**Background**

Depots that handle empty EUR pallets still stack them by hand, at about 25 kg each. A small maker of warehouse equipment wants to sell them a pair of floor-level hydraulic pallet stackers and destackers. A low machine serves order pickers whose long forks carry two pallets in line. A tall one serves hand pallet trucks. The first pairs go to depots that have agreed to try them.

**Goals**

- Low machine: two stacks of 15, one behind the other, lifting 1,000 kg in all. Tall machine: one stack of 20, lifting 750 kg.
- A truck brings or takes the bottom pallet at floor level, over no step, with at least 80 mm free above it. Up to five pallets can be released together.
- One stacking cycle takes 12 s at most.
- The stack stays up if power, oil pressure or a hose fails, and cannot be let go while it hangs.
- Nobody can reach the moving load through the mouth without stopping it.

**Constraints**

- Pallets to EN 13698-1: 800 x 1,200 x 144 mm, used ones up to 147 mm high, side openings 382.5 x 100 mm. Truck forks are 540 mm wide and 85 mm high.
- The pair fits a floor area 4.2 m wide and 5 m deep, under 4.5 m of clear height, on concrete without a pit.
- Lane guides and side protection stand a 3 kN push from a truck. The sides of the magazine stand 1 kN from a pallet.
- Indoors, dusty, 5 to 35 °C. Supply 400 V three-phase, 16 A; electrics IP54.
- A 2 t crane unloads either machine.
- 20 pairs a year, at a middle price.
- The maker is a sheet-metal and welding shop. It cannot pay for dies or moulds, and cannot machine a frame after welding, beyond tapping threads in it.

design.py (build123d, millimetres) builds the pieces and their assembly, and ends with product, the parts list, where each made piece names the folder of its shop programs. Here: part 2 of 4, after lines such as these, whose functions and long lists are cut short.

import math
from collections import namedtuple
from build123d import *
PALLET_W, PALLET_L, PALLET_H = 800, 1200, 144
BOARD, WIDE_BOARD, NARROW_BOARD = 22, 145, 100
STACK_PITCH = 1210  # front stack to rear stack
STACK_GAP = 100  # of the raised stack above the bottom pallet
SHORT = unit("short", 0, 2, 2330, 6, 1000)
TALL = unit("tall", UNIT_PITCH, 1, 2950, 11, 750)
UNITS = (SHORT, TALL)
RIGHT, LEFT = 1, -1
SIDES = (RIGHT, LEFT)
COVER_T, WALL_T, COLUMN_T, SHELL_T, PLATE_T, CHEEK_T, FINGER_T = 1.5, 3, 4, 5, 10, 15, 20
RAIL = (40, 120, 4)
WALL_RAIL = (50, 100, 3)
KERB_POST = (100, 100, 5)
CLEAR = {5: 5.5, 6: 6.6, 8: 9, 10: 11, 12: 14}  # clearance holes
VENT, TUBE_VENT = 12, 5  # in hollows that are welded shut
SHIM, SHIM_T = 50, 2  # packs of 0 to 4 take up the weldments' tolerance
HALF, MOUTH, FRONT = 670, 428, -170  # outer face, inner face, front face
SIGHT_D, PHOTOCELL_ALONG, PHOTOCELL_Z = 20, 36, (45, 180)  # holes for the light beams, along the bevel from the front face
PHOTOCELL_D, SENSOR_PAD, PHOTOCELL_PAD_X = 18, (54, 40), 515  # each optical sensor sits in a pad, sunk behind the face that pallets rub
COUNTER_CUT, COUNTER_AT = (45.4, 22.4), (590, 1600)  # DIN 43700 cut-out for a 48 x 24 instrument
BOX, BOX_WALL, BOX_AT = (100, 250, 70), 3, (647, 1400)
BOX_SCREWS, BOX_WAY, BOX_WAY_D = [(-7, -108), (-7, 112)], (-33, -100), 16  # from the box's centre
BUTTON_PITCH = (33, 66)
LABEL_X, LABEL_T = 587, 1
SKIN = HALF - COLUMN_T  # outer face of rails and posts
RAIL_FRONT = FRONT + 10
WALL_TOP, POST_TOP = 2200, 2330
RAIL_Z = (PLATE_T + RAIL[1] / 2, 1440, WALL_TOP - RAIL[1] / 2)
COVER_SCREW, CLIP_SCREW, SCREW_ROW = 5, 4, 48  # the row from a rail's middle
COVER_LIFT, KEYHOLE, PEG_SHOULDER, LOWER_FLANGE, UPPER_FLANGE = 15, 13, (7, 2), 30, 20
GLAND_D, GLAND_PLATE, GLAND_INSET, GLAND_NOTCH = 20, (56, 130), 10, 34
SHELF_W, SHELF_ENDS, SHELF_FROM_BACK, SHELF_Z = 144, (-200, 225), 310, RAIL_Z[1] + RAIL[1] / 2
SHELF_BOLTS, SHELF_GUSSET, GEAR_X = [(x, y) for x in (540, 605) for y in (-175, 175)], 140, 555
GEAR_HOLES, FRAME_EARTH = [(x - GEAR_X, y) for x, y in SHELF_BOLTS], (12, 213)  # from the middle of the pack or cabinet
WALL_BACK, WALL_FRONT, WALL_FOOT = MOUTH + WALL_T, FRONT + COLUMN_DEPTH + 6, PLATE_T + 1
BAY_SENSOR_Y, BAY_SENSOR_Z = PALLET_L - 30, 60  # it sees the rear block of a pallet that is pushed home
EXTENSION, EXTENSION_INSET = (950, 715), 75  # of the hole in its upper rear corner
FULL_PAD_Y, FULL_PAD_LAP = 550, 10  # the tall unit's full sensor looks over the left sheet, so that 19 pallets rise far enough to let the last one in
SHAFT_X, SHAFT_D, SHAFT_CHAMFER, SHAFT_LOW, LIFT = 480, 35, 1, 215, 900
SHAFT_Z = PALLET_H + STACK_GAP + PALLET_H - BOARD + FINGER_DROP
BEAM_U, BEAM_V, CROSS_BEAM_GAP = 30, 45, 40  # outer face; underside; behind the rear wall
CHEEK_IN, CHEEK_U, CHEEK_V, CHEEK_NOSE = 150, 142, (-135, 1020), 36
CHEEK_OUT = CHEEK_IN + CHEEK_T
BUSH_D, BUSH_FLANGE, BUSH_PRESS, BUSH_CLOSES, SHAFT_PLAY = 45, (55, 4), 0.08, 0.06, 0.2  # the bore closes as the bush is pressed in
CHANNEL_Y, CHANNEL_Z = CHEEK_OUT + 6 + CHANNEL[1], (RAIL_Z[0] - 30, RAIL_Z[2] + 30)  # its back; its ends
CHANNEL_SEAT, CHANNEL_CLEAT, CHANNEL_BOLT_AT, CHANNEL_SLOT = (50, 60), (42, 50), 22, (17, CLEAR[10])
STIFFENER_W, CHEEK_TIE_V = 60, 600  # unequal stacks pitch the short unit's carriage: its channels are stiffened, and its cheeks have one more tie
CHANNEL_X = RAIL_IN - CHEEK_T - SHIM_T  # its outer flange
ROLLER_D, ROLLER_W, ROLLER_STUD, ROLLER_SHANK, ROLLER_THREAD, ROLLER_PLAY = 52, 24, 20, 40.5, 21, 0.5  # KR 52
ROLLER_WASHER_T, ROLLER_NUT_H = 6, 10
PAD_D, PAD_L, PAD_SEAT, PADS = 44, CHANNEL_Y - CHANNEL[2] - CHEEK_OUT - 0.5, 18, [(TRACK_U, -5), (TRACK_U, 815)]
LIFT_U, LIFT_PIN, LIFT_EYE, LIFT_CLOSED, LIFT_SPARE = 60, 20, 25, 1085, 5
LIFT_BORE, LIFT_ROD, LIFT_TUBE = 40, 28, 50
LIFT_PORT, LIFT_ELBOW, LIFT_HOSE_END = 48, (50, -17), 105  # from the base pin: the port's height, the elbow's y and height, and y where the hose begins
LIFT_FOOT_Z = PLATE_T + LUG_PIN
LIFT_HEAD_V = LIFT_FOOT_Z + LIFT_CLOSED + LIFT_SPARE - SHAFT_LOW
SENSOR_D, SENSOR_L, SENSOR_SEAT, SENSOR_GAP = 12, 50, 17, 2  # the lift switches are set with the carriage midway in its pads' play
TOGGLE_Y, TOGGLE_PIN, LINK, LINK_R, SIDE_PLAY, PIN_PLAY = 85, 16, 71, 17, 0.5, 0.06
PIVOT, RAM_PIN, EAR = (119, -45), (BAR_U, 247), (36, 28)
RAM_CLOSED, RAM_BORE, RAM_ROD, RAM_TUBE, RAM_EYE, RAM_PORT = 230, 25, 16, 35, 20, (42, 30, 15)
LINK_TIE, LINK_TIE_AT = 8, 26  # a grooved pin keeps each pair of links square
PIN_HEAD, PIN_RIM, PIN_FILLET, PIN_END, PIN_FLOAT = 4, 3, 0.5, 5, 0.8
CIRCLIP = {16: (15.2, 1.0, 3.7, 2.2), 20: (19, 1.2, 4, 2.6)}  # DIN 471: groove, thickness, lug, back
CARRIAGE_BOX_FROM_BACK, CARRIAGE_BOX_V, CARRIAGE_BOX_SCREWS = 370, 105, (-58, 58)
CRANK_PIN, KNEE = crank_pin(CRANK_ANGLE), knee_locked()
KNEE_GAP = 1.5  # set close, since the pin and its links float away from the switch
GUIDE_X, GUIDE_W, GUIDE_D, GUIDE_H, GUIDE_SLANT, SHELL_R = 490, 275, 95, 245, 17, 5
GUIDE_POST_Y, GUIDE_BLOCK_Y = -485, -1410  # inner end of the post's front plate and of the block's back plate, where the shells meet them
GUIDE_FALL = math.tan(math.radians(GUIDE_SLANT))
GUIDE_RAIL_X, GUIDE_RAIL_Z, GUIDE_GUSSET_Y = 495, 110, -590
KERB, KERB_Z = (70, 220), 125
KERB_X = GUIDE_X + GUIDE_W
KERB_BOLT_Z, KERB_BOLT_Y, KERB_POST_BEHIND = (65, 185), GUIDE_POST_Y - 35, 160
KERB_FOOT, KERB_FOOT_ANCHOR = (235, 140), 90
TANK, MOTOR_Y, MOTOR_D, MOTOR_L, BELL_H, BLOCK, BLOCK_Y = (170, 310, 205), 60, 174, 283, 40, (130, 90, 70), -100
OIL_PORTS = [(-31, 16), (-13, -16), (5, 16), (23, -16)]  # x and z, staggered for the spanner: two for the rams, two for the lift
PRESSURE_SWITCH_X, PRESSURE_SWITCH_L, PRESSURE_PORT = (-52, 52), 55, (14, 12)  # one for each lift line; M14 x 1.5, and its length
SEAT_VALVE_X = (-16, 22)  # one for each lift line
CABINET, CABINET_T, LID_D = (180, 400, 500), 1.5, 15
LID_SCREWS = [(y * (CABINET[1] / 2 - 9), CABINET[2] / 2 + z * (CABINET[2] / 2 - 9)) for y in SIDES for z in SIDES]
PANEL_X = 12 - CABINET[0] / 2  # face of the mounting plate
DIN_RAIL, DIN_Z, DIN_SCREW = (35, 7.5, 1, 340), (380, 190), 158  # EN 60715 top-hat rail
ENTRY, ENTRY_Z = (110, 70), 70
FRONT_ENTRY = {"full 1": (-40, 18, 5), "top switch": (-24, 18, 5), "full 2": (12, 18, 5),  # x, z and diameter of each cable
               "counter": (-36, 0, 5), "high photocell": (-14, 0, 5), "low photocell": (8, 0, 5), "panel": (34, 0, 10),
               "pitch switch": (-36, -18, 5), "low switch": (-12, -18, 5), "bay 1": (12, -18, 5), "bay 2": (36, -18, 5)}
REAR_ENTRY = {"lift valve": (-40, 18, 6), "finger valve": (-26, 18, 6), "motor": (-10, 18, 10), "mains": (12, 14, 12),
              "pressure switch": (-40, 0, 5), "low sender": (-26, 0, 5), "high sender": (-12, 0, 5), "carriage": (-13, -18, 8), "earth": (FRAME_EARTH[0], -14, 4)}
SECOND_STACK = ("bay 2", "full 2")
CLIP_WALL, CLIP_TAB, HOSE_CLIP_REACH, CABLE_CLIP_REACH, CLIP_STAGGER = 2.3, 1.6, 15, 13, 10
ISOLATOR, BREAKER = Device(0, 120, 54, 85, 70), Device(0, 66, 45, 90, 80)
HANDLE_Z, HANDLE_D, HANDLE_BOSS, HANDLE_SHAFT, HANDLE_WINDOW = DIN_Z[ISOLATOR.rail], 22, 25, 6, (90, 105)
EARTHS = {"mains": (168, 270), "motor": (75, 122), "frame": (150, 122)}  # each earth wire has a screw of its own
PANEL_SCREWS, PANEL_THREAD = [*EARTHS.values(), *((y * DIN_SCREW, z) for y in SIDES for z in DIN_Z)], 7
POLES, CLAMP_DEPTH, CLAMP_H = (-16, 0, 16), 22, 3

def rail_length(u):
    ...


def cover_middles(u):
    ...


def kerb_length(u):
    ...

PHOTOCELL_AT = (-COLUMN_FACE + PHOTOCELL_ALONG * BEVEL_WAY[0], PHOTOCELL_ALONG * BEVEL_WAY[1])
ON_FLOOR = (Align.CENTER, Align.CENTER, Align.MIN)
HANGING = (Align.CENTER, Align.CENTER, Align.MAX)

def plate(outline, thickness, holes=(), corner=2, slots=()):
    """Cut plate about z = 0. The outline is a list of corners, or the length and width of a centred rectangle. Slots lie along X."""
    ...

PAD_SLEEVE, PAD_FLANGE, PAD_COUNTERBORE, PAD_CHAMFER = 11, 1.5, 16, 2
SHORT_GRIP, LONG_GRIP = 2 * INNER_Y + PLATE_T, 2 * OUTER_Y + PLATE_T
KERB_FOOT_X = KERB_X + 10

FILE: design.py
def make_kerb_foot():
    return plate(KERB_FOOT, PLATE_T, [(KERB_FOOT_ANCHOR, 0, CLEAR[12]), (KERB_X - KERB_POST[0] / 2 - KERB_FOOT_X, 0, VENT)], corner=5)


KERB_FRONT = GUIDE_POST_Y - (GUIDE_W + KERB[0] / 2) * GUIDE_FALL


def kerb_holes(u):
    return [(y - KERB_FRONT, z - KERB_Z) for y in (KERB_BOLT_Y, u.back + KERB_POST_BEHIND) for z in KERB_BOLT_Z]


def kerb(u):
    """Timber from its front end, which is cut to the slant of the post's face; +Y is its outer side."""
    with BuildPart() as timber:
        with Locations((-KERB[0], 0, 0)):
            Box(kerb_length(u) + KERB[0], *KERB, align=(Align.MIN, Align.CENTER, Align.CENTER))
        split(bisect_by=Plane((0, 0, 0), z_dir=(1, GUIDE_FALL, 0)))
        with Locations(*[Location((x, 0, z), (90, 0, 0)) for x, z in kerb_holes(u)]):
            Cylinder(12 / 2, KERB[0], mode=Mode.SUBTRACT)
    return timber.part


def make_long_kerb():
    return kerb(SHORT)


def make_kerb():
    return kerb(TALL)


# ---------------------------------------------------------------- Bought parts


def hexagon(across, height, z=0):
    with BuildPart() as part:
        with BuildSketch(Plane.XY.offset(z)):
            RegularPolygon(across / 2, 6, major_radius=False)
        extrude(amount=height)
    return part.part


def screw(d, length, head):
    with BuildPart() as part:
        Cylinder(d / 2, length, align=HANGING)
        chamfer(part.edges().sort_by(Axis.Z)[0], 0.6)
        add(head)
    return part.part


def hex_bolt(d, length):
    across, height = {8: (13, 5.3), 10: (16, 6.4)}[d]
    return screw(d, length, hexagon(across, height))


def cap_screw(d, length):
    across, key = {5: (8.5, 4), 6: (10, 5), 8: (13, 6)}[d]
    with BuildPart() as head:
        Cylinder(across / 2, d, align=ON_FLOOR)
        add(hexagon(key, d, 0.45 * d), mode=Mode.SUBTRACT)
    return screw(d, length, head.part)


def button_screw(d, length):
    with BuildPart() as head:
        with BuildSketch(Plane.XZ):
            Polygon(*[(d * r, d * z) for r, z in ((0, 0), (0.95, 0), (0.95, 0.08), (0.86, 0.22), (0.38, 0.55), (0, 0.55))], align=None)
        revolve(axis=Axis.Z)
        add(hexagon({4: 2.5, 5: 3}[d], d, d / 4), mode=Mode.SUBTRACT)
    return screw(d, length, head.part)


def flange_bolt(d, length):
    across, height, flange, edge = {8: (13, 8.1, 18, 1.2), 10: (15, 9.2, 22.3, 1.5)}[d]
    with BuildPart() as head:
        add(hexagon(across, height))
        Cylinder(flange / 2, edge, align=ON_FLOOR)
        with Locations((0, 0, edge)):
            Cone(flange / 2, across / 2 - 0.5, edge, align=ON_FLOOR)
    return screw(d, length, head.part)


COVER_SCREW_L, PEG_THREAD = 8, 7


def make_cover_screw():
    with BuildPart() as flanged:
        add(button_screw(COVER_SCREW, COVER_SCREW_L))
        Cylinder(11.8 / 2, 1, align=ON_FLOOR)
    return flanged.part


def make_cover_peg():
    """From the shoulder's seat. It stays tight, and a cover's fork slides down behind its head."""
    d, length = PEG_SHOULDER
    with BuildPart() as head:
        Cylinder(d / 2, length, align=ON_FLOOR)
        with Locations((0, 0, length)):
            Cylinder(11 / 2, 2.7, align=ON_FLOOR)
        with Locations((0, 0, length + 1.4)):
            Box(12, 1.2, 2, align=ON_FLOOR, mode=Mode.SUBTRACT)
    return screw(COVER_SCREW, PEG_THREAD, head.part)


def make_shim():
    """Its slot is open toward +X."""
    with BuildPart() as shim:
        with BuildSketch():
            RectangleRounded(SHIM, SHIM, 5)
            with Locations((SHIM / 2, 0)):
                SlotCenterToCenter(SHIM, 13, mode=Mode.SUBTRACT)
        extrude(amount=SHIM_T)
    return shim.part


def ring(outside, bore, height):
    with BuildPart() as part:
        Cylinder(outside / 2, height, align=ON_FLOOR)
        Cylinder(bore / 2, height, align=ON_FLOOR, mode=Mode.SUBTRACT)
    return part.part


def nut(d, across, height):
    with BuildPart() as part:
        add(hexagon(across, height))
        Cylinder(d / 2, height, align=ON_FLOOR, mode=Mode.SUBTRACT)
    return part.part


def make_foot_guard_nut():
    with BuildPart() as lock_nut:
        add(nut(8, 13, 6.8))
        add(ring(12, 8, 9.2))
    return lock_nut.part


LARGE_WASHER_T, PACK_WASHER_T, PACK_FOOT_T = 2.5, 0.8, 4


def make_large_washer():
    return ring(30, 10.5, LARGE_WASHER_T)


def make_pack_washer():
    return ring(15, 8.4, PACK_WASHER_T)


def p_clip(d, reach):
    """Lies on z = 0; the hose or cable runs along Y, and the screw is at +X."""
    r = d / 2 + CLIP_WALL
    with BuildPart() as clip:
        with BuildSketch(Plane.XZ):
            Rectangle(reach + 5, CLIP_TAB, align=(Align.MIN, Align.MIN))
            with Locations((0, r)):
                Circle(r)
                Circle(d / 2, mode=Mode.SUBTRACT)
        extrude(amount=9 / 2, both=True)
        with Locations((reach, 0)):
            Cylinder(4.3 / 2, 3 * CLIP_TAB, mode=Mode.SUBTRACT)
    return clip.part


def make_pad_sleeve():
    """Takes the screw's force past the plastic."""
    with BuildPart() as sleeve:
        add(ring(PAD_SLEEVE - 0.1, 8.4, PAD_SEAT))
        with Locations((0, 0, PAD_SEAT - PAD_FLANGE)):
            add(ring(PAD_COUNTERBORE - 1, 8.4, PAD_FLANGE))
    return sleeve.part


LOCK_WASHER_T, TAG_T, TAG_L = 0.6, 0.8, 18


def make_earth_washer():
    return ring(10, 5.3, LOCK_WASHER_T)


def make_earth_tag():
    with BuildPart() as tag:
        add(ring(10, 5.3, TAG_T))
        with Locations((4, 0, 0)):
            Box(TAG_L - 4, 5, TAG_T, align=(Align.MIN, Align.CENTER, Align.MIN))
        with Locations((TAG_L, 0, 0)):
            Box(9, 5, 5, align=(Align.MAX, Align.CENTER, Align.MIN))
    return tag.part


def make_panel_grommet():
    """From the column's inner face, through its wall and the back of the button box."""
    walls = COLUMN_T + BOX_WALL
    with BuildPart() as grommet:
        with BuildSketch(Plane.XZ):
            r, lip = BOX_WAY_D / 2, BOX_WAY_D / 2 + 2
            Polygon((5.5, 2), (lip, 2), (lip, 0), (r, 0), (r, -walls), (lip, -walls), (r, -walls - 2), (5.5, -walls - 2), align=None)
        revolve(axis=Axis.Z)
    return grommet.part


def make_anchor():
    with BuildPart() as anchor:
        with Locations((0, 0, -PLATE_T)):
            Cylinder(6, PLATE_T + 24, align=ON_FLOOR)
        Cylinder(12, 2.5, align=ON_FLOOR)
        add(hexagon(18, 10.8, 2.5))
    return anchor.part


def eye_bolt(outside, wire, height):
    with BuildPart() as eye:
        Cylinder(20, 6, align=ON_FLOOR)
        with Locations((0, 0, 6)):
            Cone(19, 5, 8, align=ON_FLOOR)
        with Locations(Location((0, 0, height - outside / 2), (90, 0, 0))):
            Torus((outside - wire) / 2, wire / 2)
    return screw(20, 30, eye.part)


def make_eye_bolt():
    return eye_bolt(72, 16, 71)


def make_lifting_ring():
    return eye_bolt(130, 13, 132)


def circlip(d):
    groove, thickness, lug_height, back = CIRCLIP[d]
    with BuildPart() as clip:
        with BuildSketch():
            with Locations((0, 0.2 * back)):
                Circle(groove / 2 + 0.8 * back)
            Rectangle(10, groove / 2 + lug_height, align=(Align.CENTER, Align.MAX))
            Circle(groove / 2, mode=Mode.SUBTRACT)
            Rectangle(3.3, d, align=(Align.CENTER, Align.MAX), mode=Mode.SUBTRACT)
        extrude(amount=thickness)
    return clip.part


def grooved_pin(d, length):
    with BuildPart() as part:
        Cylinder(d / 2, length)
        chamfer(part.edges().filter_by(GeomType.CIRCLE), 1)
    return part.part


ROLLER_SHOULDER = 0.8


def make_roller_stud():
    """From the shoulder that bears on the cheek; the ring runs between it and the head."""
    with BuildPart() as stud:
        Cylinder(ROLLER_STUD / 2, ROLLER_SHANK, align=HANGING)
        Cylinder(18, ROLLER_W + ROLLER_SHOULDER, align=ON_FLOOR)
        with Locations((0, 0, 4)):
            add(ring(40, 30, ROLLER_W - 7), mode=Mode.SUBTRACT)
    return stud.part


def make_roller_ring():
    with BuildPart() as tyre:
        with Locations((0, 0, ROLLER_SHOULDER)):
            add(ring(ROLLER_D, 36.2, ROLLER_W))
        chamfer(tyre.edges().filter_by(GeomType.CIRCLE).group_by(SortBy.RADIUS)[-1], 1)
        with Locations((0, 0, 4.1)):
            add(ring(40, 30.05, ROLLER_W - 7.2))
    return tyre.part


def make_roller_washer():
    """Takes up the plain shank that stands out of the cheek."""
    return ring(50, 21, ROLLER_WASHER_T)


def make_roller_nut():
    return nut(ROLLER_STUD, 30, ROLLER_NUT_H)


def cylinder_eye(bore, width, way):
    """An eye about Y, with its neck along way * Z."""
    with BuildPart() as eye:
        Cylinder(bore, width, rotation=(90, 0, 0))
        with Locations((0, 0, way * 0.7 * bore)):
            Box(1.4 * bore, width, 1.4 * bore)
        Cylinder(bore / 2 + 0.05, width, rotation=(90, 0, 0), mode=Mode.SUBTRACT)
    return eye.part


def barrel(bore, rod, outside, closed, stroke, pin_d, eye_w):
    """A welded cylinder's barrel, from its base pin along Z."""
    neck, piston = 1.4 * pin_d, 0.8 * bore
    with BuildPart() as part:
        with Locations((0, 0, neck)):
            Cylinder(outside / 2, closed - 2 * neck - 8, align=ON_FLOOR)
        add(cylinder_eye(pin_d, eye_w, 1))
        with Locations((0, 0, neck + 14)):
            Cylinder(bore / 2, stroke + piston, align=ON_FLOOR, mode=Mode.SUBTRACT)
            Cylinder(rod / 2 + 0.05, closed, align=ON_FLOOR, mode=Mode.SUBTRACT)
    return part.part


def piston_rod(bore, rod, closed, pin_d, eye_w):
    """From its eye's pin back along -Z."""
    neck = 1.4 * pin_d
    with BuildPart() as part:
        with Locations((0, 0, neck + 14 - closed)):
            Cylinder(bore / 2 - 0.05, 0.8 * bore, align=ON_FLOOR)
            Cylinder(rod / 2, closed - 2 * neck - 14, align=ON_FLOOR)
        add(cylinder_eye(pin_d, eye_w, -1))
    return part.part


def make_lift_barrel():
    """The G1/4 port has a hose-burst valve, a pipe down and an elbow, whose hose end points to the rear under the cheek; the rod side breathes through a filter."""
    reach, low = LIFT_ELBOW
    with BuildPart() as part:
        add(barrel(LIFT_BORE, LIFT_ROD, LIFT_TUBE, LIFT_CLOSED, LIFT + 2 * LIFT_SPARE, LIFT_PIN, LIFT_EYE))
        with Locations((0, LIFT_BORE / 2 + 2, LIFT_PORT)):
            Box(22, reach - 11, 22, align=(Align.CENTER, Align.MIN, Align.CENTER))
        with Locations((0, reach, low)):
            Cylinder(5, LIFT_PORT - low, align=ON_FLOOR)
            Box(19, 19, 19)
            Cylinder(9, LIFT_HOSE_END - reach, rotation=(-90, 0, 0), align=ON_FLOOR)
        with Locations(Location((0, LIFT_TUBE / 2 + 5, LIFT_CLOSED - 95), (90, 0, 0))):
            Cylinder(9, 16)
    return part.part


def make_lift_rod():
    return piston_rod(LIFT_BORE, LIFT_ROD, LIFT_CLOSED, LIFT_PIN, LIFT_EYE)


def make_ram_barrel():
    """Both G1/4 ports are in a block at the base, and a pipe leads from there to the rod side."""
    along, reach, apart = RAM_PORT
    with BuildPart() as part:
        add(barrel(RAM_BORE, RAM_ROD, RAM_TUBE, RAM_CLOSED, 100, TOGGLE_PIN, RAM_EYE))
        with Locations((RAM_BORE / 2 + 2, 0, along)):
            Box(reach - RAM_BORE / 2 - 2, 2 * apart + 22, 22, align=(Align.MIN, Align.CENTER, Align.CENTER))
        with Locations((RAM_TUBE / 2 + 2, 0, along)):
            Cylinder(4, 120, align=ON_FLOOR)
    return part.part


def make_ram_rod():
    return piston_rod(RAM_BORE, RAM_ROD, RAM_CLOSED, TOGGLE_PIN, RAM_EYE)


def barrel_sensor(d, seat, across):
    """From its nose back along Z, with its lock nut."""
    with BuildPart() as sensor:
        Cylinder(d / 2, SENSOR_L, align=ON_FLOOR)
        add(hexagon(across, 4, seat))
    return sensor.part


def make_proximity_switch():
    return barrel_sensor(SENSOR_D, SENSOR_SEAT, 17)


KNEE_NOSE_Y = TOGGLE_Y + LONG_GRIP / 2 + PIN_END + KNEE_GAP
KNEE_SEAT, PHOTOCELL_SEAT = CHEEK_OUT - KNEE_NOSE_Y, PLATE_T + 1


def make_knee_switch():
    return barrel_sensor(SENSOR_D, KNEE_SEAT, 17)


def make_photocell():
    return barrel_sensor(PHOTOCELL_D, PHOTOCELL_SEAT, 24)


def make_cycle_counter():
    w, h = COUNTER_CUT
    with BuildPart() as counter:
        Box(48, 24, 4, align=ON_FLOOR)
        Box(w - 0.2, h - 0.2, 45, align=HANGING)
        with Locations((0, 0, -COLUMN_T - 0.05)):
            Box(w + 1, 10, 4, align=HANGING)  # sprung catches
    return counter.part


CARRIAGE_BOX = (45, 136, 50)


def carriage_box():
    """Stands on the beam's outer face at x = 0."""
    with BuildPart() as box:
        Box(*CARRIAGE_BOX, align=(Align.MIN, Align.CENTER, Align.CENTER))
        chamfer(box.edges().filter_by(Axis.X), 2)
        with Locations(*[Location((0, y, 0), (0, 90, 0)) for y in CARRIAGE_BOX_SCREWS]):
            Cylinder(CLEAR[5] / 2, 2 * CARRIAGE_BOX[0], mode=Mode.SUBTRACT)
    return box.part


SOCKET_H, TEE_SPREAD = 12, 28
TEE_INLETS = [(14, -TEE_SPREAD / 2), (32, TEE_SPREAD / 2)]  # staggered for the spanner
TEE_OUTLETS = [(x, y + way * TEE_SPREAD) for x, y in TEE_INLETS for way in SIDES]


def with_sockets(inlets, diameter):
    with BuildPart() as box:
        add(carriage_box())
        with Locations(*[(x, y, CARRIAGE_BOX[2] / 2) for x, y in TEE_OUTLETS]):
            Cylinder(diameter / 2, SOCKET_H, align=ON_FLOOR)
        with Locations(*[(x, y, -CARRIAGE_BOX[2] / 2) for x, y in inlets]):
            Cylinder(diameter / 2, SOCKET_H, align=HANGING)
    return box.part


TEE_BORE, SOCKET_END = 6, CARRIAGE_BOX[2] / 2 + SOCKET_H


def make_tee_block():
    """Each inlet below is drilled through to two outlets above."""
    with BuildPart() as block:
        add(with_sockets(TEE_INLETS, 17))
        with Locations(*TEE_INLETS):
            Cylinder(TEE_BORE / 2, SOCKET_END, align=HANGING, mode=Mode.SUBTRACT)
            Cylinder(TEE_BORE / 2 + 0.5, 2 * TEE_SPREAD + TEE_BORE + 2, rotation=(90, 0, 0), mode=Mode.SUBTRACT)
        with Locations(*TEE_OUTLETS):
            Cylinder(TEE_BORE / 2, SOCKET_END, align=ON_FLOOR, mode=Mode.SUBTRACT)
    return block.part


def make_sensor_box():
    return with_sockets(TEE_INLETS[1:], 15)


BUTTONS = {(column, row): (column * BUTTON_PITCH[0], row * BUTTON_PITCH[1]) for column in (-1, 0, 1) for row in (-1, 0, 1) if (column, row) != (0, -1)}


def make_button_box():
    """From the middle of its back; two M5 bushes take the screws from inside the column."""
    w, h, d = BOX
    with BuildPart() as box:
        with BuildSketch():
            RectangleRounded(w, h, 6)
        extrude(amount=d)
        fillet(box.edges().group_by(Axis.Z)[-1], 2)
        with Locations((0, 0, BOX_WALL)):
            Box(w - 2 * BOX_WALL, h - 2 * BOX_WALL, d - 2 * BOX_WALL, align=ON_FLOOR, mode=Mode.SUBTRACT)
        with Locations(*BOX_SCREWS):
            Cylinder(6, 14, align=ON_FLOOR)
            Cylinder(2.5, 12, align=ON_FLOOR, mode=Mode.SUBTRACT)
        with Locations(BOX_WAY):
            Cylinder(BOX_WAY_D / 2, BOX_WALL, align=ON_FLOOR, mode=Mode.SUBTRACT)
        with Locations(*[(x, y, d) for x, y in BUTTONS.values()]):
            Cylinder(22.3 / 2, 8, mode=Mode.SUBTRACT)
        with Locations((BOX_WAY[0] + 13, BOX_WAY[1], 30)):
            Box(54, 16, 12)  # terminal strip
    return box.part


def operator(head):
    """A 22 mm panel device from the panel's face, with its nut and contact block."""
    with BuildPart() as device:
        Cylinder(11, 12, align=HANGING)
        with Locations((0, 0, -3)):
            Cylinder(13.5, 5, align=HANGING)
        with Locations((0, 0, -12)):
            Box(24, 36, 30, align=HANGING)
        add(head)
    return device.part


def make_push_button():
    with BuildPart() as head:
        Cylinder(14.5, 10, align=ON_FLOOR)
        fillet(head.edges().sort_by(Axis.Z)[-1], 2)
        Cylinder(11, 13, align=ON_FLOOR)
    return operator(head.part)


def make_power_lamp():
    with BuildPart() as head:
        Cylinder(14.5, 13, align=ON_FLOOR)
        fillet(head.edges().sort_by(Axis.Z)[-1], 6)
    return operator(head.part)


def make_selector():
    with BuildPart() as head:
        Cylinder(14.5, 10, align=ON_FLOOR)
        Box(7, 26, 24, align=ON_FLOOR)
    return operator(head.part)


def make_emergency_stop():
    with BuildPart() as head:
        with Locations((0, 0, 22)):
            Cylinder(16, 14, align=ON_FLOOR)
        fillet(head.edges().sort_by(Axis.Z)[-1], 6)
        Cylinder(11, 22, align=ON_FLOOR)
        with Locations((0, 0, 1)):
            Cylinder(14.5, 10, align=ON_FLOOR)
    return operator(head.part)


def make_stop_legend():
    with BuildPart() as legend:
        with BuildSketch():
            with Locations((-8, 5)):
                RectangleRounded(46, 62, 14)
            Circle(22.3 / 2, mode=Mode.SUBTRACT)
        extrude(amount=1)
    return legend.part


LID_T, FLANGE_T = 6, 8
BELL_BOLTS = [(68 * math.cos(a), 68 * math.sin(a)) for a in (math.radians(45 + 90 * k) for k in range(4))]
MOTOR_BOLTS = [(115 / 2 * x, 115 / 2 * y) for x, y in ((1, 0), (0, 1), (-1, 0), (0, -1))]  # IEC 90 B14
BLOCK_BOLTS = [(56 * x, 34 * y) for x in SIDES for y in SIDES]
VALVE_BOLTS = [(40.5 / 2 * x, 31 / 2 * y) for x in SIDES for y in SIDES]
VALVE_H, VALVE_BODY, VALVE_Y = 95, 50, (-23, 23)


def studs(places, d, top, grip):
    """A unit's own studs, down from a face through the part that it is fixed to, with their nuts."""
    with BuildPart() as part:
        with Locations(*[(x, y, top) for x, y in places]):
            Cylinder(d / 2, grip + d, align=HANGING)
            add(hexagon(1.6 * d, 0.8 * d, -grip - 0.8 * d))
    return part.part


def make_oil_tank():
    """From the middle of its underside, with feet, filler cap and sight glass."""
    w, l, h = TANK
    with BuildPart() as tank:
        with BuildSketch():
            RectangleRounded(w, l, 12)
        extrude(amount=h)
        with Locations((0, 0, 2)):
            Box(w - 8, l - 8, h - 2 - LID_T, align=ON_FLOOR, mode=Mode.SUBTRACT)
        with Locations((0, l / 2 + 17, 0), (0, -l / 2 - 17, 0)):
            Box(w - 24, 42, PACK_FOOT_T, align=ON_FLOOR)
        with Locations(*GEAR_HOLES):
            Cylinder(CLEAR[8] / 2, 8, mode=Mode.SUBTRACT)
        with Locations((0, MOTOR_Y, h)):
            Cylinder(47.5, 2 * LID_T, mode=Mode.SUBTRACT)
        with Locations(*[(x, y + at, h) for at, bolts in ((MOTOR_Y, BELL_BOLTS), (BLOCK_Y, BLOCK_BOLTS)) for x, y in bolts]):
            Cylinder(8.2 / 2, 2 * LID_T, mode=Mode.SUBTRACT)
        with Locations((62, -35, h)):
            Cylinder(16, 30, align=ON_FLOOR)
        with Locations((w / 2, 0, h / 2)):
            Box(12, 24, 110, align=(Align.MIN, Align.CENTER, Align.CENTER))
    return tank.part


def make_gear_pump():
    """With its bell housing, from the tank's lid, and its suction pipe and strainer."""
    with BuildPart() as pump:
        Cylinder(80, FLANGE_T, align=ON_FLOOR)
        Cylinder(48, BELL_H, align=ON_FLOOR)
        with Locations((0, 0, BELL_H)):
            Cylinder(70, FLANGE_T, align=HANGING)
            with Locations(*MOTOR_BOLTS):
                Cylinder(8.2 / 2, FLANGE_T, align=HANGING, mode=Mode.SUBTRACT)
        add(studs(BELL_BOLTS, 8, 0, LID_T))
        Cylinder(47.4, 45, align=HANGING)
        with Locations((0, 0, -45)):
            Box(66, 66, 90, align=HANGING)
            Cylinder(9, 125, align=HANGING)
        with Locations((0, 0, -160)):
            Cylinder(30, 30, align=HANGING)
    return pump.part


MOTOR_BOX = (98, 134, 110)  # width, reach from the axis, height of its middle


def make_pump_motor():
    """IEC 90L B14, from its flange up."""
    with BuildPart() as motor:
        Cylinder(70, 20, align=ON_FLOOR)
        with BuildSketch(Plane.XY.offset(20)):
            Circle(MOTOR_D / 2 - 12)
            with PolarLocations(MOTOR_D / 2 - 8, 20):
                Rectangle(15, 4)
        extrude(amount=MOTOR_L - 100)
        with Locations((0, 0, MOTOR_L)):
            Cylinder(MOTOR_D / 2, 80, align=HANGING)
        fillet(motor.edges().sort_by(Axis.Z)[-1], 20)
        with Locations((0, MOTOR_BOX[1], MOTOR_BOX[2])):
            Box(MOTOR_BOX[0], 75, MOTOR_BOX[0], align=(Align.CENTER, Align.MAX, Align.CENTER))
        add(studs(MOTOR_BOLTS, 8, 0, FLANGE_T))
    return motor.part


def make_valve_block():
    """Check and relief valve, flow divider and lowering regulator; four G1/4 ports at its rear, a gauge, and the valves' screws.
    The two cartridges in its side are the rams' reducing valve and their load-holding valve. The two in its front are the lift's
    seat valves, one in each line behind the flow divider; each line's pressure switch lies between its seat valve and its port."""
    w, l, h = BLOCK
    with BuildPart() as block:
        Box(w, l, h, align=ON_FLOOR)
        add(studs(BLOCK_BOLTS, 8, 0, LID_T))
        with Locations(*[Location((x, -l / 2, h / 2 + z), (90, 0, 0)) for x, z in OIL_PORTS]):
            Cylinder(9, SOCKET_H, align=ON_FLOOR)
        with Locations(*[Location((x, -l / 2, h / 2), (90, 0, 0)) for x in PRESSURE_SWITCH_X]):
            Cylinder(PRESSURE_PORT[0] / 2, PRESSURE_PORT[1] + 3, align=HANGING, mode=Mode.SUBTRACT)
        with Locations(Location((w / 2, 0, h / 2), (0, 90, 0))):
            Cylinder(30, 28, align=ON_FLOOR)
        with Locations(*[Location((-w / 2, y, h / 2), (0, -90, 0)) for y in VALVE_Y], *[Location((x, l / 2, h / 2), (-90, 0, 0)) for x in SEAT_VALVE_X]):
            add(hexagon(22, 18))
        with Locations(*[(x, y + at, h) for at in VALVE_Y for x, y in VALVE_BOLTS]):
            Cylinder(2.5, VALVE_BODY, align=ON_FLOOR)
            with Locations((0, 0, VALVE_BODY)):
                Cylinder(4.25, 5, align=ON_FLOOR)
    return block.part


def make_pressure_switch():
    with BuildPart() as switch:
        add(hexagon(22, 12))
        Cylinder(10, PRESSURE_SWITCH_L, align=ON_FLOOR)
    return screw(*PRESSURE_PORT, switch.part)


def make_solenoid_valve():
    """Size 6 valve with two coils, across the block, and its plug on top."""
    with BuildPart() as valve:
        Box(70, 44, VALVE_BODY, align=ON_FLOOR)
        with Locations(Location((0, 0, 27), (0, 90, 0))):
            Cylinder(20, 176)
        Box(30, 30, VALVE_H, align=ON_FLOOR)
        with Locations(*VALVE_BOLTS):
            Cylinder(2.6, VALVE_BODY, align=ON_FLOOR, mode=Mode.SUBTRACT)
    return valve.part


ENTRY_CUT = (ENTRY[0] - 12, ENTRY[1] - 12)


def make_cabinet():
    """From the middle of its underside, open toward +X, with its mounting plate on four studs and a tapped post in each corner."""
    d, w, h = CABINET
    with BuildPart() as case:
        with Locations((-LID_D / 2, 0, 0)):
            Box(d - LID_D, w, h, align=ON_FLOOR)
        with Locations((CABINET_T, 0, CABINET_T)):
            Box(d, w - 2 * CABINET_T, h - 2 * CABINET_T, align=ON_FLOOR, mode=Mode.SUBTRACT)
        with Locations((PANEL_X - 1.5, 0, h / 2)):
            Box(3, w - 30, h - 30)
        with Locations(*[(PANEL_X - 7, y * (w / 2 - 30), h / 2 + z * (h / 2 - 30)) for y in SIDES for z in SIDES]):
            Box(9, 12, 12)
        with Locations(*[Location((d / 2 - CABINET_T, y, z), (0, 90, 0)) for y, z in LID_SCREWS]):
            Box(14, 14, LID_D + 10, align=HANGING)
            with Locations((0, 0, -LID_D)):
                Box(16, 16, 10, align=HANGING)
            Cylinder(2.5, 12, align=HANGING, mode=Mode.SUBTRACT)
        with Locations(*[Location((PANEL_X, y, z), (0, 90, 0)) for y, z in PANEL_SCREWS]):
            Cylinder(5, PANEL_THREAD, align=HANGING)  # press nuts
            Cylinder(2.5, PANEL_THREAD, align=HANGING, mode=Mode.SUBTRACT)
        with Locations(*GEAR_HOLES):
            Cylinder(CLEAR[8] / 2, 3 * CABINET_T, mode=Mode.SUBTRACT)
        with Locations((0, -w / 2, ENTRY_Z), (0, w / 2, ENTRY_Z)):
            Box(ENTRY_CUT[0], 3 * CABINET_T, ENTRY_CUT[1], mode=Mode.SUBTRACT)
    return case.part


def make_cabinet_lid():
    _, w, h = CABINET
    with BuildPart() as lid:
        Box(LID_D, w, h, align=(Align.MIN, Align.CENTER, Align.MIN))
        with Locations((-CABINET_T, 0, CABINET_T)):
            Box(LID_D, w - 2 * CABINET_T, h - 2 * CABINET_T, align=(Align.MIN, Align.CENTER, Align.MIN), mode=Mode.SUBTRACT)
        with Locations(*[Location((LID_D, y, z), (0, 90, 0)) for y, z in LID_SCREWS]):
            Cylinder(CLEAR[5] / 2, 3 * CABINET_T, mode=Mode.SUBTRACT)
        with Locations(Location((LID_D, ISOLATOR.y, HANDLE_Z), (0, 90, 0))):
            Cylinder((HANDLE_D + 0.5) / 2, 3 * CABINET_T, mode=Mode.SUBTRACT)
    return lid.part


def entry_plate(holes):
    """A grommet plate about the middle of the cabinet's wall."""
    with BuildPart() as entry:
        with BuildSketch():
            RectangleRounded(*ENTRY, 6)
        extrude(amount=4, both=True)
        Box(*ENTRY, CABINET_T, mode=Mode.SUBTRACT)
        Box(ENTRY_CUT[0] - 0.1, ENTRY_CUT[1] - 0.1, CABINET_T)
        for x, y, d in holes.values():
            with Locations((x, y)):
                Cylinder(d / 2 + 0.5, 8, mode=Mode.SUBTRACT)
    return entry.part


def make_front_cable_entry():
    return entry_plate({name: hole for name, hole in FRONT_ENTRY.items() if name not in SECOND_STACK})


def make_twin_cable_entry():
    return entry_plate(FRONT_ENTRY)


def make_rear_cable_entry():
    return entry_plate(REAR_ENTRY)


def make_din_rail():
    """Along X, on z = 0."""
    w, h, t, length = DIN_RAIL
    half = [(13.5, 0), (13.5, h - t), (w / 2, h - t), (w / 2, h), (13.5 - t, h), (13.5 - t, t)]
    with BuildPart() as rail:
        with BuildSketch(Plane.YZ):
            Polygon(*half, *[(-y, z) for y, z in half[::-1]], align=None)
        extrude(amount=length / 2, both=True)
        with Locations((-DIN_SCREW, 0), (DIN_SCREW, 0)):
            Cylinder(CLEAR[5] / 2, 3 * t, mode=Mode.SUBTRACT)
    return rail.part


def din_device(size, clamps=()):
    """From the rail's face, with a foot that snaps behind the rail's lips."""
    w, _, t, _ = DIN_RAIL
    with BuildPart() as device:
        Box(size.width, size.height, 0.7 * size.depth, align=ON_FLOOR)
        Box(size.width, 0.55 * size.height, size.depth, align=ON_FLOOR)
        Box(size.width, w + 8, t + 2, align=HANGING)
        Box(size.width, w + 0.1, t + 0.05, align=HANGING, mode=Mode.SUBTRACT)
        Box(size.width, w - 1.2, t + 2, align=HANGING, mode=Mode.SUBTRACT)
        for x in clamps:
            with Locations((x, 0, CLAMP_DEPTH)):
                Box(6.1, size.height, 4.1, mode=Mode.SUBTRACT)
    return device.part


def make_isolator():
    """With the square shaft that reaches into the handle on the lid."""
    with BuildPart() as isolator:
        add(din_device(ISOLATOR, POLES))
        with Locations((0, 0, ISOLATOR.depth)):
            Box(HANDLE_SHAFT, HANDLE_SHAFT, CABINET[0] / 2 - PANEL_X - DIN_RAIL[1] - ISOLATOR.depth - HANDLE_BOSS / 2, align=ON_FLOOR)
    return isolator.part


def make_isolator_handle():
    """From the lid's outer face; the hole in its grip takes a padlock."""
    with BuildPart() as handle:
        with BuildSketch():
            RectangleRounded(64, 64, 6)
        extrude(amount=10)
        Cylinder(26, 22, align=ON_FLOOR)
        Box(14, 50, 44, align=ON_FLOOR)
        fillet(handle.edges().group_by(Axis.Z)[-1], 3)
        with Locations(Location((0, 12, 33), (0, 90, 0))):
            Cylinder(4, 14, mode=Mode.SUBTRACT)
        Cylinder(HANDLE_D / 2, HANDLE_BOSS, align=HANGING)
        with Locations((0, 0, -5)):
            Box(HANDLE_SHAFT + 0.2, HANDLE_SHAFT + 0.2, HANDLE_BOSS, align=HANGING, mode=Mode.SUBTRACT)
    return handle.part


def make_handle_nut():
    return nut(HANDLE_D, 30, 6)


def current_bar(size, width):
    """The metal of one way through a device, with a screw clamp of that width at each end."""
    with BuildPart() as bar:
        Box(6, size.height, 4)
        with Locations(*[(0, end * (size.height + CLAMP_H) / 2, 0) for end in SIDES]):
            Box(width, CLAMP_H, 11)
    return bar.part


def make_mains_gland():
    with BuildPart() as gland:
        Cylinder(GLAND_D / 2, 9, align=HANGING)
        add(hexagon(25, 17))
        Cylinder(12, 27, align=ON_FLOOR)
        fillet(gland.edges().sort_by(Axis.Z)[-1], 4)
        Cylinder(6.5, 60, mode=Mode.SUBTRACT)
    return gland.part


def make_gland_nut():
    return nut(GLAND_D, 26, 6)


PLUG_D, PLUG_L = 62, 135

def make_mains_plug():
    with BuildPart() as plug:
        with BuildSketch(Plane.XZ):
            Polygon((0, 0), (15, 0), (PLUG_D / 2, 45), (PLUG_D / 2, 98), (28, 98), (28, PLUG_L), (25, PLUG_L), (25, 100), (0, 100), align=None)
        revolve(axis=Axis.Z)
        with Locations((0, 0, 100)), PolarLocations(15, 5):
            Cylinder(2.5, 30, align=ON_FLOOR)
    return plug.part


def make_pallet():
    """From the middle of its front edge on the floor."""
    edge, top_edge = (PALLET_W - NARROW_BOARD) / 2, (PALLET_W - WIDE_BOARD) / 2
    rows = (WIDE_BOARD / 2, PALLET_L / 2, PALLET_L - WIDE_BOARD / 2)
    along = (Align.CENTER, Align.MIN, Align.MIN)
    with BuildPart() as pallet:
        for x, width in ((-edge, NARROW_BOARD), (0, WIDE_BOARD), (edge, NARROW_BOARD)):
            with Locations((x, 0, 0)):
                Box(width, PALLET_L, BOARD, align=along)
            with Locations(*[(x, y, BOARD) for y in rows]):
                Box(width, WIDE_BOARD, PALLET_H - 3 * BOARD, align=ON_FLOOR)
        with Locations(*[(0, y, PALLET_H - 2 * BOARD) for y in rows]):
            Box(PALLET_W, WIDE_BOARD, BOARD, align=ON_FLOOR)
        for k in range(-2, 3):
            with Locations((k * top_edge / 2, 0, PALLET_H - BOARD)):
                Box(NARROW_BOARD if k % 2 else WIDE_BOARD, PALLET_L, BOARD, align=along)
    return pallet.part


# ---------------------------------------------------------------- Placing

OUT, IN, BACK, FORE, UP, DOWN = (1, 0, 0), (-1, 0, 0), (0, 1, 0), (0, -1, 0), (0, 0, 1), (0, 0, -1)
SLANT_OUT = (math.cos(math.radians(GUIDE_SLANT)), -math.sin(math.radians(GUIDE_SLANT)), 0)
SLANT_BACK = Vector(-SLANT_OUT[1], SLANT_OUT[0], 0)
Copy = namedtuple("Copy", "name unit side box")
COPIES = {}


def turned(side, way):
    way = Vector(way)
    return [side * way.X, way.Y, way.Z]


def point(u, side, at):
    x, y, z = turned(side, at)
    return [u.x + x, y, z]


def location(u, side, at, axes):
    """Two of a piece's axes are given, or z alone. On the left the third is reversed, so the piece must be symmetric along it."""
    x, y, z = (Vector(turned(side, axes[k])) if k in axes else None for k in "xyz")
    if y is not None:
        x, z = (y.cross(z), z) if x is None else (x, x.cross(y))
    return Plane(point(u, side, at), x_dir=x, z_dir=z).location


def lay(piece, shape, places, units=UNITS, sides=SIDES, **axes):
    """Copies of a piece in each unit and on each side. places(unit) lists points, or (point, axes) where the axes differ."""
    copies = []
    for u in units:
        for side in sides:
            for place in places(u):
                at, own = place if isinstance(place, tuple) and isinstance(place[-1], dict) else (place, axes)
                copies.append(location(u, side, at, own) * shape)
                known = COPIES.setdefault(piece, [])
                known.append(Copy(f"{piece}-{len(known) + 1}", u, side, copies[-1].bounding_box(optimal=False)))
    return copies


def mast(u, uv, y):
    """A point of the carriage."""
    return SHAFT_X + uv[0], u.mid + y, SHAFT_Z + uv[1]


def toward(a, b):
    return b[0] - a[0], 0, b[1] - a[1]


def link_tie(end):
    return [k + (e - k) * LINK_TIE_AT / LINK for k, e in zip(KNEE, end)]


def pair(y):
    return -y, y


def on_shelf(u, x=0, y=0, z=0):
    return GEAR_X + x, u.back - SHELF_FROM_BACK + y, SHELF_Z + PLATE_T + z


def on_pack(u, x=0, y=0, z=0):
    """The pack stands on the left shelf, valves to the rear."""
    return on_shelf(u, x, -y, z)


def on_din(u, device, y=0, z=0, x=0):
    return on_shelf(u, PANEL_X + DIN_RAIL[1] + x, device.y + y, DIN_Z[device.rail] + z)


def on_box(column, row):
    x, z = BUTTONS[column, row]
    return BOX_AT[0] + x, FRONT - BOX[2], BOX_AT[1] + z


def on_beam(u, x=0, y=0, z=0):
    return SHAFT_X + BEAM_U + x, u.back - CARRIAGE_BOX_FROM_BACK + y, SHAFT_Z + CARRIAGE_BOX_V + z


def on_tee(u, x, y, z):
    """The tee block is on the left beam, where its own y runs forward."""
    return Vector(on_beam(u, x, -y, z))


def clips(u, places):
    return [((x, u.back - RAIL[0], RAIL_Z[1] + z), dict(x=OUT if reach > 0 else IN, z=FORE)) for x, reach, z in places]


def clip_screws(u, places):
    return [(x + reach, u.back - RAIL[0] - CLIP_TAB, RAIL_Z[1] + z) for x, reach, z in places]


def earths(u, lift):
    """So far off the metal at each earth screw, x the way its tag points: three on the mounting plate, one on the frame."""
    on_panel = [(on_shelf(u, PANEL_X + lift, *at), dict(x=way, z=OUT)) for at, way in zip(EARTHS.values(), (UP, FORE, DOWN))]
    return [*on_panel, (on_shelf(u, *FRAME_EARTH, lift), dict(x=BACK, z=UP))]


def label(z):
    return LABEL_X, FRONT - LABEL_T / 2, z


def edge_rails(u):
    y = RAIL_FRONT + rail_length(u) / 2
    return [((SKIN - RAIL[0] / 2, y, z), dict(x=BACK, z=way)) for z, way in ((RAIL_Z[0], UP), (RAIL_Z[2], DOWN))]


def side_covers(u, rows):
    return [(SKIN + COVER_T, y, rows[0]) for y in cover_middles(u)]


def channel_fixings(u, x, along=CHANNEL_BOLT_AT):
    """At each rail, so far behind the back of each channel."""
    return [(x, u.mid + way * (CHANNEL_Y + along), z) for way in SIDES for z in RAIL_Z]


def channel_cleats(u):
    return [(at, dict(x=BACK if at[1] > u.mid else FORE, y=UP)) for at in channel_fixings(u, CHANNEL_X - PLATE_T / 2, CHANNEL_CLEAT[0] / 2)]


def channel_stiffeners(u):
    return [((CHANNEL_X - PLATE_T / 2, u.mid + way * (CHANNEL_Y + STIFFENER_W / 2), sum(CHANNEL_Z) / 2), dict(x=(0, way, 0), y=UP)) for way in SIDES]


def entrance_pads(u):
    return [(PHOTOCELL_PAD_X, FRONT + PHOTOCELL_AT[1], z) for z in PHOTOCELL_Z]


def bay_pads(u):
    return [(WALL_BACK + PLATE_T / 2, BAY_SENSOR_Y + k * STACK_PITCH, BAY_SENSOR_Z) for k in range(u.stacks)]


def full_pads(u):
    """Upright at the top edge of the tall unit's left extension sheet; under the short unit's top bar, at the far edge of the wall rail."""
    if u is TALL:
        return [(WALL_BACK + PLATE_T / 2, FULL_PAD_Y, WALL_TOP + EXTENSION[1] - FULL_PAD_LAP + SENSOR_PAD[0] / 2)]
    x = MOUTH + WALL_RAIL[0] - 2 * WALL_RAIL[2] - PLATE_T / 2
    return [(x, PALLET_L / 2 + k * STACK_PITCH, WALL_TOP + SENSOR_PAD[1] / 2) for k in range(u.stacks)]


def noses(pads):
    return [Vector(x + PLATE_T / 2 - PHOTOCELL_SEAT, y, z) for x, y, z in pads]


def on_lid(u, x=0):
    return on_shelf(u, CABINET[0] / 2 + x, ISOLATOR.y, HANDLE_Z)


def pallets(u, levels):
    return [(0, k * STACK_PITCH, n * PALLET_H + (STACK_GAP if n else 0)) for k in range(u.stacks) for n in levels]


def pin_head(u, uv, grip):
    return mast(u, uv, TOGGLE_Y - grip / 2)


def pin_clip(u, uv, grip):
    return mast(u, uv, TOGGLE_Y + grip / 2 + PIN_FLOAT + 0.05)


def lift_pins(u, y):
    return [(SHAFT_X + LIFT_U, u.mid + y, LIFT_FOOT_Z), mast(u, (LIFT_U, LIFT_HEAD_V), y)]


def outward(u, places, y):
    """On the outer faces of both cheeks."""
    return [(mast(u, uv, way * y), dict(z=(0, way, 0))) for way in SIDES for uv in places]


def inward(u, places, y):
    return [(mast(u, uv, way * y), dict(z=(0, -way, 0))) for way in SIDES for uv in places]


def guide(y, along, behind, z):
    """A point of a guide post or block, measured on the slant from its inner corner."""
    return Vector(GUIDE_X, y, z) + Vector(SLANT_OUT) * along + SLANT_BACK * behind


def kerb_bolts(u, x):
    return [(KERB_X + KERB[0] + x, KERB_FRONT + y, KERB_Z + z) for y, z in kerb_holes(u)]


def kerb_post(u, z):
    return KERB_X - KERB_POST[0] / 2, u.back + KERB_POST_BEHIND, z


def eye(u, z):
    return MOUTH + WALL_RAIL[0] / 2, u.bay + WALL_RAIL[0] / 2, WALL_TOP + z


ONE = (RIGHT,)
HUB_END = CHEEK_IN - BUSH_FLANGE[1] - SIDE_PLAY
TAB_Y = CHEEK_OUT + SENSOR_GAP + SENSOR_SEAT - PLATE_T / 2
RAM_WAY = Vector(toward(RAM_PIN, KNEE)).normalized()
RAM_PORT_WAY = Vector(RAM_WAY.Z, 0, -RAM_WAY.X)
GUIDE_MID_Z = (PLATE_T + GUIDE_H) / 2
GUIDE_RAIL_Y = (GUIDE_POST_Y + GUIDE_BLOCK_Y) / 2 - (GUIDE_RAIL_X - GUIDE_X) * GUIDE_FALL


# ---------------------------------------------------------------- Pieces

YELLOW, GREY, BLUE = "#d9b91c paint", "#d5d8d6 paint", "#16407a paint"
S235, S355, GALVANISED, CHROME_MOLY = "mild steel S235", "structural steel S355", "galvanised steel DX51D", "alloy steel 42CrMo4"
ALUMINIUM, BRONZE, ACETAL, ACRYLIC, PINE = "aluminium 5052-H32", "phosphor bronze", "acetal (POM)", "acrylic", "pine"
FRAME = ("Long sole", "Sole", "Short right column", "Short left column", "Tall right column", "Tall left column", "Column cap", "Rear post", "Post cap",
         "Long edge rail", "Edge rail", "Long mid rail", "Mid rail", "Edge tie", "Mid tie", "Outer bar", "Guide channel", "Sensor tab", "Foot lug", "Stop block",
         "Cleat", "Shelf", "Shelf gusset", "Panel fin", "Wall stop", "Gland plate", "Channel seat", "Channel cleat", "Channel stiffener", "Hoist lug", "Photocell pad")
MAGAZINE = ("Side wall", "Second side wall", "Rear wall", "Long wall rail", "Wall rail", "Rear wall rail", "Stile", "Backstop", "Strap", "Bar lug",
            "Long top bar", "Top bar", "Ring post", "Eye boss", "Extension sheet", "Extension hoop", "Extension upright", "Wall rib", "Rib foot", "Sensor pad")
CARRIAGE = ("Long beam", "Beam", "Cross beam", "Cheek", "Hanger", "Toggle bar", "Crosshead", "Head lug", "Toggle lug", "Ram ear", "Hanger tab", "Cheek tie")
GUIDES = ("Foot guard", "Foot guard cap", "Post foot", "Post shell", "Post shell cap", "Post face", "Block foot", "Block shell", "Block shell cap", "Block back",
          "Guide rail", "Guide gusset", "Kerb foot", "Kerb post", "Kerb post cap", "Shell nut bar", "Post nut bar")
SIDE_COVERS = ("Short lower cover", "Short upper cover", "Short switch cover", "Tall lower cover", "Tall upper cover", "Tall switch cover")
REAR_COVERS = ("Rear lower cover", "Rear upper cover")
LABELS = ("Maker plate", "Type plate", "Data plate", "Notice")
SOLES, COLUMNS, EDGE_RAILS, MID_RAILS = FRAME[:2], FRAME[2:6], FRAME[9:11], FRAME[11:13]
WALLS, WALL_RAILS, TOP_BARS, EYE_POSTS = MAGAZINE[:2], MAGAZINE[3:5], MAGAZINE[10:12], MAGAZINE[12:14]
BEAMS, SHAFTS, BUSHES, KERBS = CARRIAGE[:2], ("Long finger shaft", "Finger shaft"), ("Cheek bush", "Hanger bush"), ("Long kerb", "Kerb")
ANCHORS = ("Sole anchor", "Post anchor", "Block anchor", "Kerb anchor")
POWER_PACK = ("Oil tank", "Gear pump", "Pump motor", "Valve block", "Solenoid valve", "Pressure switch")
STATION = ("Button box", "Power lamp", "Selector", "Green button", "Red button", "Emergency stop", "Stop legend")
ENTRIES = ("Front cable entry", "Twin cable entry", "Rear cable entry")
DEVICES = ("Isolator", "Motor breaker", "Contactor", "Safety relay", "Power supply", "Controller", "Terminal row")
SAME_SHAPE = {"Foot lug": "lift_lug", "Head lug": "lift_lug", "Shelf gusset": "gusset", "Guide gusset": "gusset", "Toggle bar": "cross_bar", "Crosshead": "cross_bar",
              "Cheek bush": "shaft_bush", "Hanger bush": "shaft_bush", "Foot pin": "lift_pin", "Head pin": "lift_pin", "Crank link": "toggle_link",
              "Rocker link": "toggle_link", "Crank pin": "short_toggle_pin", "Ram pin": "short_toggle_pin", "Knee pin": "long_toggle_pin",
              "Pivot pin": "long_toggle_pin", "Post shell cap": "shell_cap", "Block shell cap": "shell_cap", "Photocell pad": "sensor_pad",
              "Shell nut bar": "nut_bar", "Post nut bar": "nut_bar", "Cheek tie": "cross_bar"}


def made(pieces, material, finish):
    return {p: {"folder": SAME_SHAPE.get(p, p.lower().replace(" ", "_")), "material": material, "finish": finish} for p in pieces}


def standard(pieces, name):
    return {p: {"bought": name, "finish": "zinc steel"} for p in pieces}


def bought(name, finish, material, grams, **more):
    return {"bought": name, "finish": finish, "material": material, "grams": grams, **more}


def thread(male, d, pitch, start, end):
    return {"male": male, "d": d, "pitch": pitch, "from": list(start), "to": list(end)}


def axial(male, d, pitch, start, end):
    return [thread(male, d, pitch, (0, 0, start), (0, 0, end))]


def bolts(pieces, name, d, pitch, length, grams, plain=0):
    return {p: bought(name, "zinc steel", "steel, class 8.8", grams, threads=axial(True, d, pitch, -plain, -length)) for p in pieces}


def optical(name):
    return bought(name, "black plastic", "ABS", 30, threads=axial(True, PHOTOCELL_D, 1, 0, PHOTOCELL_SEAT))


MADE = {
    **made(FRAME + MAGAZINE + GUIDES, S235, YELLOW),
    **made(CARRIAGE + ("Guide channel", "Foot lug", "Finger", "Vane", "Crank arm", "Crank hub"), S355, YELLOW),
    **made(("Crank link", "Rocker link"), S355, "zinc steel"),
    **made(SIDE_COVERS + REAR_COVERS, GALVANISED, "zinc steel"),
    **made(LABELS[:3], ALUMINIUM, "aluminium"),
    **made(["Notice"], ACRYLIC, "#e8e8ec plastic"),
    **made(SHAFTS, CHROME_MOLY, "steel"),  # bar as sold, quenched and tempered
    **made(("Foot pin", "Head pin", "Crank pin", "Ram pin", "Knee pin", "Pivot pin"), CHROME_MOLY, "blackened steel"),
    **made(BUSHES, BRONZE, "bronze"),
    **made(["Slide pad"], ACETAL, "white plastic"),
    **made(KERBS, PINE, "pine"),
}

PACK_NAME = ("hydraulic power pack 11 l/min 65 bar, motor 400 V 1.5 kW 1420 rpm, 9 l tank, relief, reducing and pilot-operated check valves, "
             "flow divider with a seat valve and a pressure switch in each of its two lines, throttles, two 24 V 30 W solenoid valves")
STATION_NAME = "wired push-button station 24 V IP65, lamp, two selectors, four buttons, two-channel emergency stop"
CABINET_NAME = "steel enclosure 400 x 500 x 180 IP54 with mounting plate and cable entries"
ROLLER_NAME = "stud track roller KR 52 PP, M20 x 1.5"
LIFT_NAME = "hydraulic cylinder 40/28 x 910, 160 bar, with hose-burst valve"
RAM_NAME = "double-acting hydraulic cylinder 25/16 x 100, both ports at the base, 180 bar"
ISOLATOR_NAME = "three-pole isolator 400 V 25 A for DIN rail, with shaft"
HANDLE_NAME = "door-coupled isolator handle for padlocks, 22 mm, IP65, with nut"
TERMINALS_NAME = "row of 32 triple-deck terminals, 2.5 mm2, for DIN rail"
GLAND_NAME = "cable gland M20 x 1.5 with lock nut"
SWITCH_NAME = "inductive proximity switch M12 x 1, 24 V PNP, 4 mm"
SWITCH = bought(SWITCH_NAME, "nickel", "brass", 25, threads=axial(True, SENSOR_D, 1, 0, SENSOR_SEAT))
PALLET = bought("EUR pallet 800 x 1200", BLUE, "pine", 25000, prop=True)
BOUGHT = {
    **standard(("Hose clip screw", "Cable clip screw"), "ISO7380 M4x6"),  # these, the pegs and the carriage's screws are set with threadlocker
    **bolts(("Cover screw", "Rear cover screw"), "flanged button head screw M5 x 8, ISO 7380-2", COVER_SCREW, 0.8, COVER_SCREW_L, 2.4),
    **bolts(("Cover peg", "Rear cover peg"), "slotted shoulder screw M5, shoulder 7 x 2, DIN 923", COVER_SCREW, 0.8, PEG_THREAD, 3.5),
    **bolts(["Wall bolt"], "hex flange bolt M8 x 16, class 8.8, zinc plated, DIN 6921", 8, 1.25, 16, 15.9, plain=2.5),
    **bolts(["Channel bolt"], "hex flange bolt M10 x 25, class 8.8, zinc plated, DIN 6921", 10, 1.5, 25, 30.1, plain=3),
    **bolts(["Hanger bolt"], "hex flange bolt M10 x 30, class 8.8, zinc plated, DIN 6921", 10, 1.5, 30, 32.6, plain=3),
    **{p: bought("slotted alignment shim 50 x 50 x 2", "steel", "stainless steel", 33) for p in ("Channel shim", "Strap shim")},
    **standard(["Lid screw"], "ISO7380 M5x10"),
    **standard(["Foot guard screw"], "ISO4762 M8x20"),
    **standard(["Foot guard nut"], "ISO7040 M8"),
    **standard(["Strap bolt"], "ISO4017 M10x25"),
    **standard(["Kerb bolt"], "ISO4017 M10x90"),
    **standard(["Pack bolt"], "ISO4017 M8x16"),
    **standard(["Cabinet bolt"], "ISO4017 M8x12"),
    **standard(["Pad screw"], "ISO4762 M8x30"),
    **standard(["Beam screw"], "ISO4762 M5x50"),
    **standard(["Box screw"], "ISO4762 M5x12"),
    **standard(("Rail screw", "Earth screw"), "ISO4762 M5x8"),
    **standard(("Roller nut", "Roller lock nut"), "ISO4035 M20x1.5"),
    **{p: bought("wedge anchor M12 x 120 with nut and washer", "zinc steel", "steel", 55) for p in ANCHORS},
    "Pad sleeve": bought("flanged steel sleeve for M8, 11 x 18", "zinc steel", "steel", 6),
    "Panel grommet": bought("rubber grommet for a 16 mm hole, 16 x 11, 7 mm panel", "black rubber", "rubber", 2),
    "Earth washer": bought("toothed lock washer DIN 6797 M5", "zinc steel", "spring steel", 0.3),
    "Earth tag": bought("crimp ring terminal M5, 2.5 mm2", "tin", "copper", 2),
    **{p: bought("large washer ISO 7093 M10", "zinc steel", "steel", 12) for p in ("Kerb washer", "Strap washer")},
    "Pack washer": bought("toothed lock washer DIN 6797 M8", "zinc steel", "spring steel", 0.7),
    "Roller washer": bought("heavy washer DIN 6340, 21 x 50 x 6", "blackened steel", "steel", 76),
    "Hose clip": bought("P-clip 14 mm, band 9 wide, rubber-lined steel, M4", "zinc steel", "steel", 6),
    "Cable clip": bought("P-clip 8 mm, band 9 wide, rubber-lined steel, M4", "zinc steel", "steel", 4),
    "Eye bolt": bought("eye bolt DIN 580 M20, 1200 kg", "dark grey paint", "steel", 450, threads=axial(True, 20, 2.5, 0, -30)),
    "Lifting ring": bought("lifting ring bolt M20, grade 8, 2000 kg", "dark grey paint", "steel", 560, threads=axial(True, 20, 2.5, 0, -30)),
    **{p: bought("shaft circlip DIN 471 20 x 1.2, groove 19 x 1.3", "blackened steel", "spring steel", 1.3, flexible=True) for p in ("Foot circlip", "Head circlip")},
    **{f"{p} circlip": bought("shaft circlip DIN 471 16 x 1, groove 15.2 x 1.1", "blackened steel", "spring steel", 0.8, flexible=True) for p in ("Crank", "Ram", "Knee", "Pivot")},
    "Finger pin": bought("grooved pin ISO 8740 10 x 60", "steel", "steel", 37),
    "Crank tie": bought("grooved pin ISO 8740 8 x 40", "steel", "steel", 16),
    "Rocker tie": bought("grooved pin ISO 8740 8 x 60", "steel", "steel", 23),
    "Hub pin": bought("grooved pin ISO 8740 12 x 55", "steel", "steel", 48),
    "Roller stud": bought(ROLLER_NAME, "steel", "bearing steel", 250, threads=axial(True, ROLLER_STUD, 1.5, ROLLER_THREAD - ROLLER_SHANK, -ROLLER_SHANK)),
    "Roller ring": bought(ROLLER_NAME, "steel", "bearing steel", 210),
    "Lift barrel": bought(LIFT_NAME, "black paint", "steel", 6500),
    "Lift rod": bought(LIFT_NAME, "chrome", "steel", 5400),
    "Ram barrel": bought(RAM_NAME, "black paint", "steel", 1050),
    "Ram rod": bought(RAM_NAME, "chrome", "steel", 480),
    "Oil tank": bought(PACK_NAME, "black paint", "steel", 13500),
    "Gear pump": bought(PACK_NAME, "aluminium", "aluminium", 3600),
    "Pump motor": bought(PACK_NAME, "#33506e paint", "aluminium", 15000),
    "Valve block": bought(PACK_NAME, "aluminium", "aluminium", 2800, threads=[
        thread(False, PRESSURE_PORT[0], 1.5, *[(x, y - BLOCK[1] / 2, BLOCK[2] / 2) for y in (0, PRESSURE_PORT[1] + 3)]) for x in PRESSURE_SWITCH_X]),
    "Solenoid valve": bought(PACK_NAME, "blackened steel", "steel", 1900),
    "Pressure switch": bought(PACK_NAME, "zinc steel", "steel", 90, threads=axial(True, PRESSURE_PORT[0], 1.5, 0, -PRESSURE_PORT[1])),
    "Tee block": bought("hydraulic distributor block, twice 1 to 2, G1/4, 210 bar", "aluminium", "aluminium", 820),
    "Sensor box": bought("sensor distribution box, four M12 sockets, 24 V", "black plastic", "PA6", 220),
    "Finger switch": SWITCH,
    "Lift switch": SWITCH,
    "Knee switch": bought(SWITCH_NAME, "nickel", "brass", 25, threads=axial(True, SENSOR_D, 1, 0, KNEE_SEAT)),
    "Photocell": optical("single-beam safety light barrier M18 x 1, 24 V, receiver"),
    "Photocell sender": optical("single-beam safety light barrier M18 x 1, 24 V, sender"),
    **{p: optical("photoelectric sensor M18 x 1 with background suppression, 150 mm, 24 V PNP") for p in ("Pallet sensor", "Full sensor")},
    "Cycle counter": bought("panel counter 48 x 24, 24 V", "black plastic", "ABS", 45),
    "Button box": bought(STATION_NAME, "#c9cdcb plastic", "ABS", 480, threads=[thread(False, 5, 0.8, (x, y, 0), (x, y, 12)) for x, y in BOX_SCREWS]),
    "Power lamp": bought(STATION_NAME, "white plastic", "PC", 30),
    "Selector": bought(STATION_NAME, "#b9bcb8 plastic", "PA6", 40),
    "Green button": bought(STATION_NAME, "#19b56a plastic", "PC", 40),
    "Red button": bought(STATION_NAME, "#b3261e plastic", "PC", 35),
    "Emergency stop": bought(STATION_NAME, "#b3261e plastic", "PA6", 60),
    "Stop legend": bought(STATION_NAME, "#e0c020 plastic", "PVC", 3),
    "Cabinet": bought(CABINET_NAME, GREY, "steel", 9500, threads=[
        thread(False, 5, 0.8, (PANEL_X, y, z), (PANEL_X - PANEL_THREAD, y, z)) for y, z in PANEL_SCREWS] + [
        thread(False, 5, 0.8, (CABINET[0] / 2 - CABINET_T, y, z), (CABINET[0] / 2 - CABINET_T - 12, y, z)) for y, z in LID_SCREWS]),
    "Cabinet lid": bought(CABINET_NAME, GREY, "steel", 2700),
    **{p: bought(CABINET_NAME, "dark grey plastic", "PA6", 60) for p in ENTRIES},
    "DIN rail": bought("top-hat rail EN 60715 35 x 7.5, 340 long", "zinc steel", "steel", 115),
    "Isolator": bought(ISOLATOR_NAME, "light grey plastic", "PA6", 150),
    "Isolator pole": bought(ISOLATOR_NAME, "copper", "copper", 20),
    "Isolator handle": bought(HANDLE_NAME, "#b3261e plastic", "PA6", 70, threads=axial(True, HANDLE_D, 1.5, 0, -12)),
    "Handle nut": bought(HANDLE_NAME, "black plastic", "PA6", 3, threads=axial(False, HANDLE_D, 1.5, 0, 6)),
    "Motor breaker": bought("motor protection breaker 400 V, 2.5 to 4 A, for DIN rail", "light grey plastic", "PA6", 290),
    "Contactor": bought("contactor 400 V 9 A with mirror contact, coil 24 V DC, for DIN rail", "dark grey plastic", "PA6", 330),
    "Safety relay": bought("safety relay 24 V for a two-channel stop and two light barriers, with feedback and reset inputs, for DIN rail", "yellow plastic", "PA6", 300),
    "Power supply": bought("fused power supply 400 V to 24 V 5 A for DIN rail", "aluminium", "aluminium", 620),
    "Controller": bought("compact controller 24 V, 24 inputs, 16 outputs of 2 A, for DIN rail", "light grey plastic", "PC", 410),
    "Terminal row": bought(TERMINALS_NAME, "grey plastic", "PA6", 200),
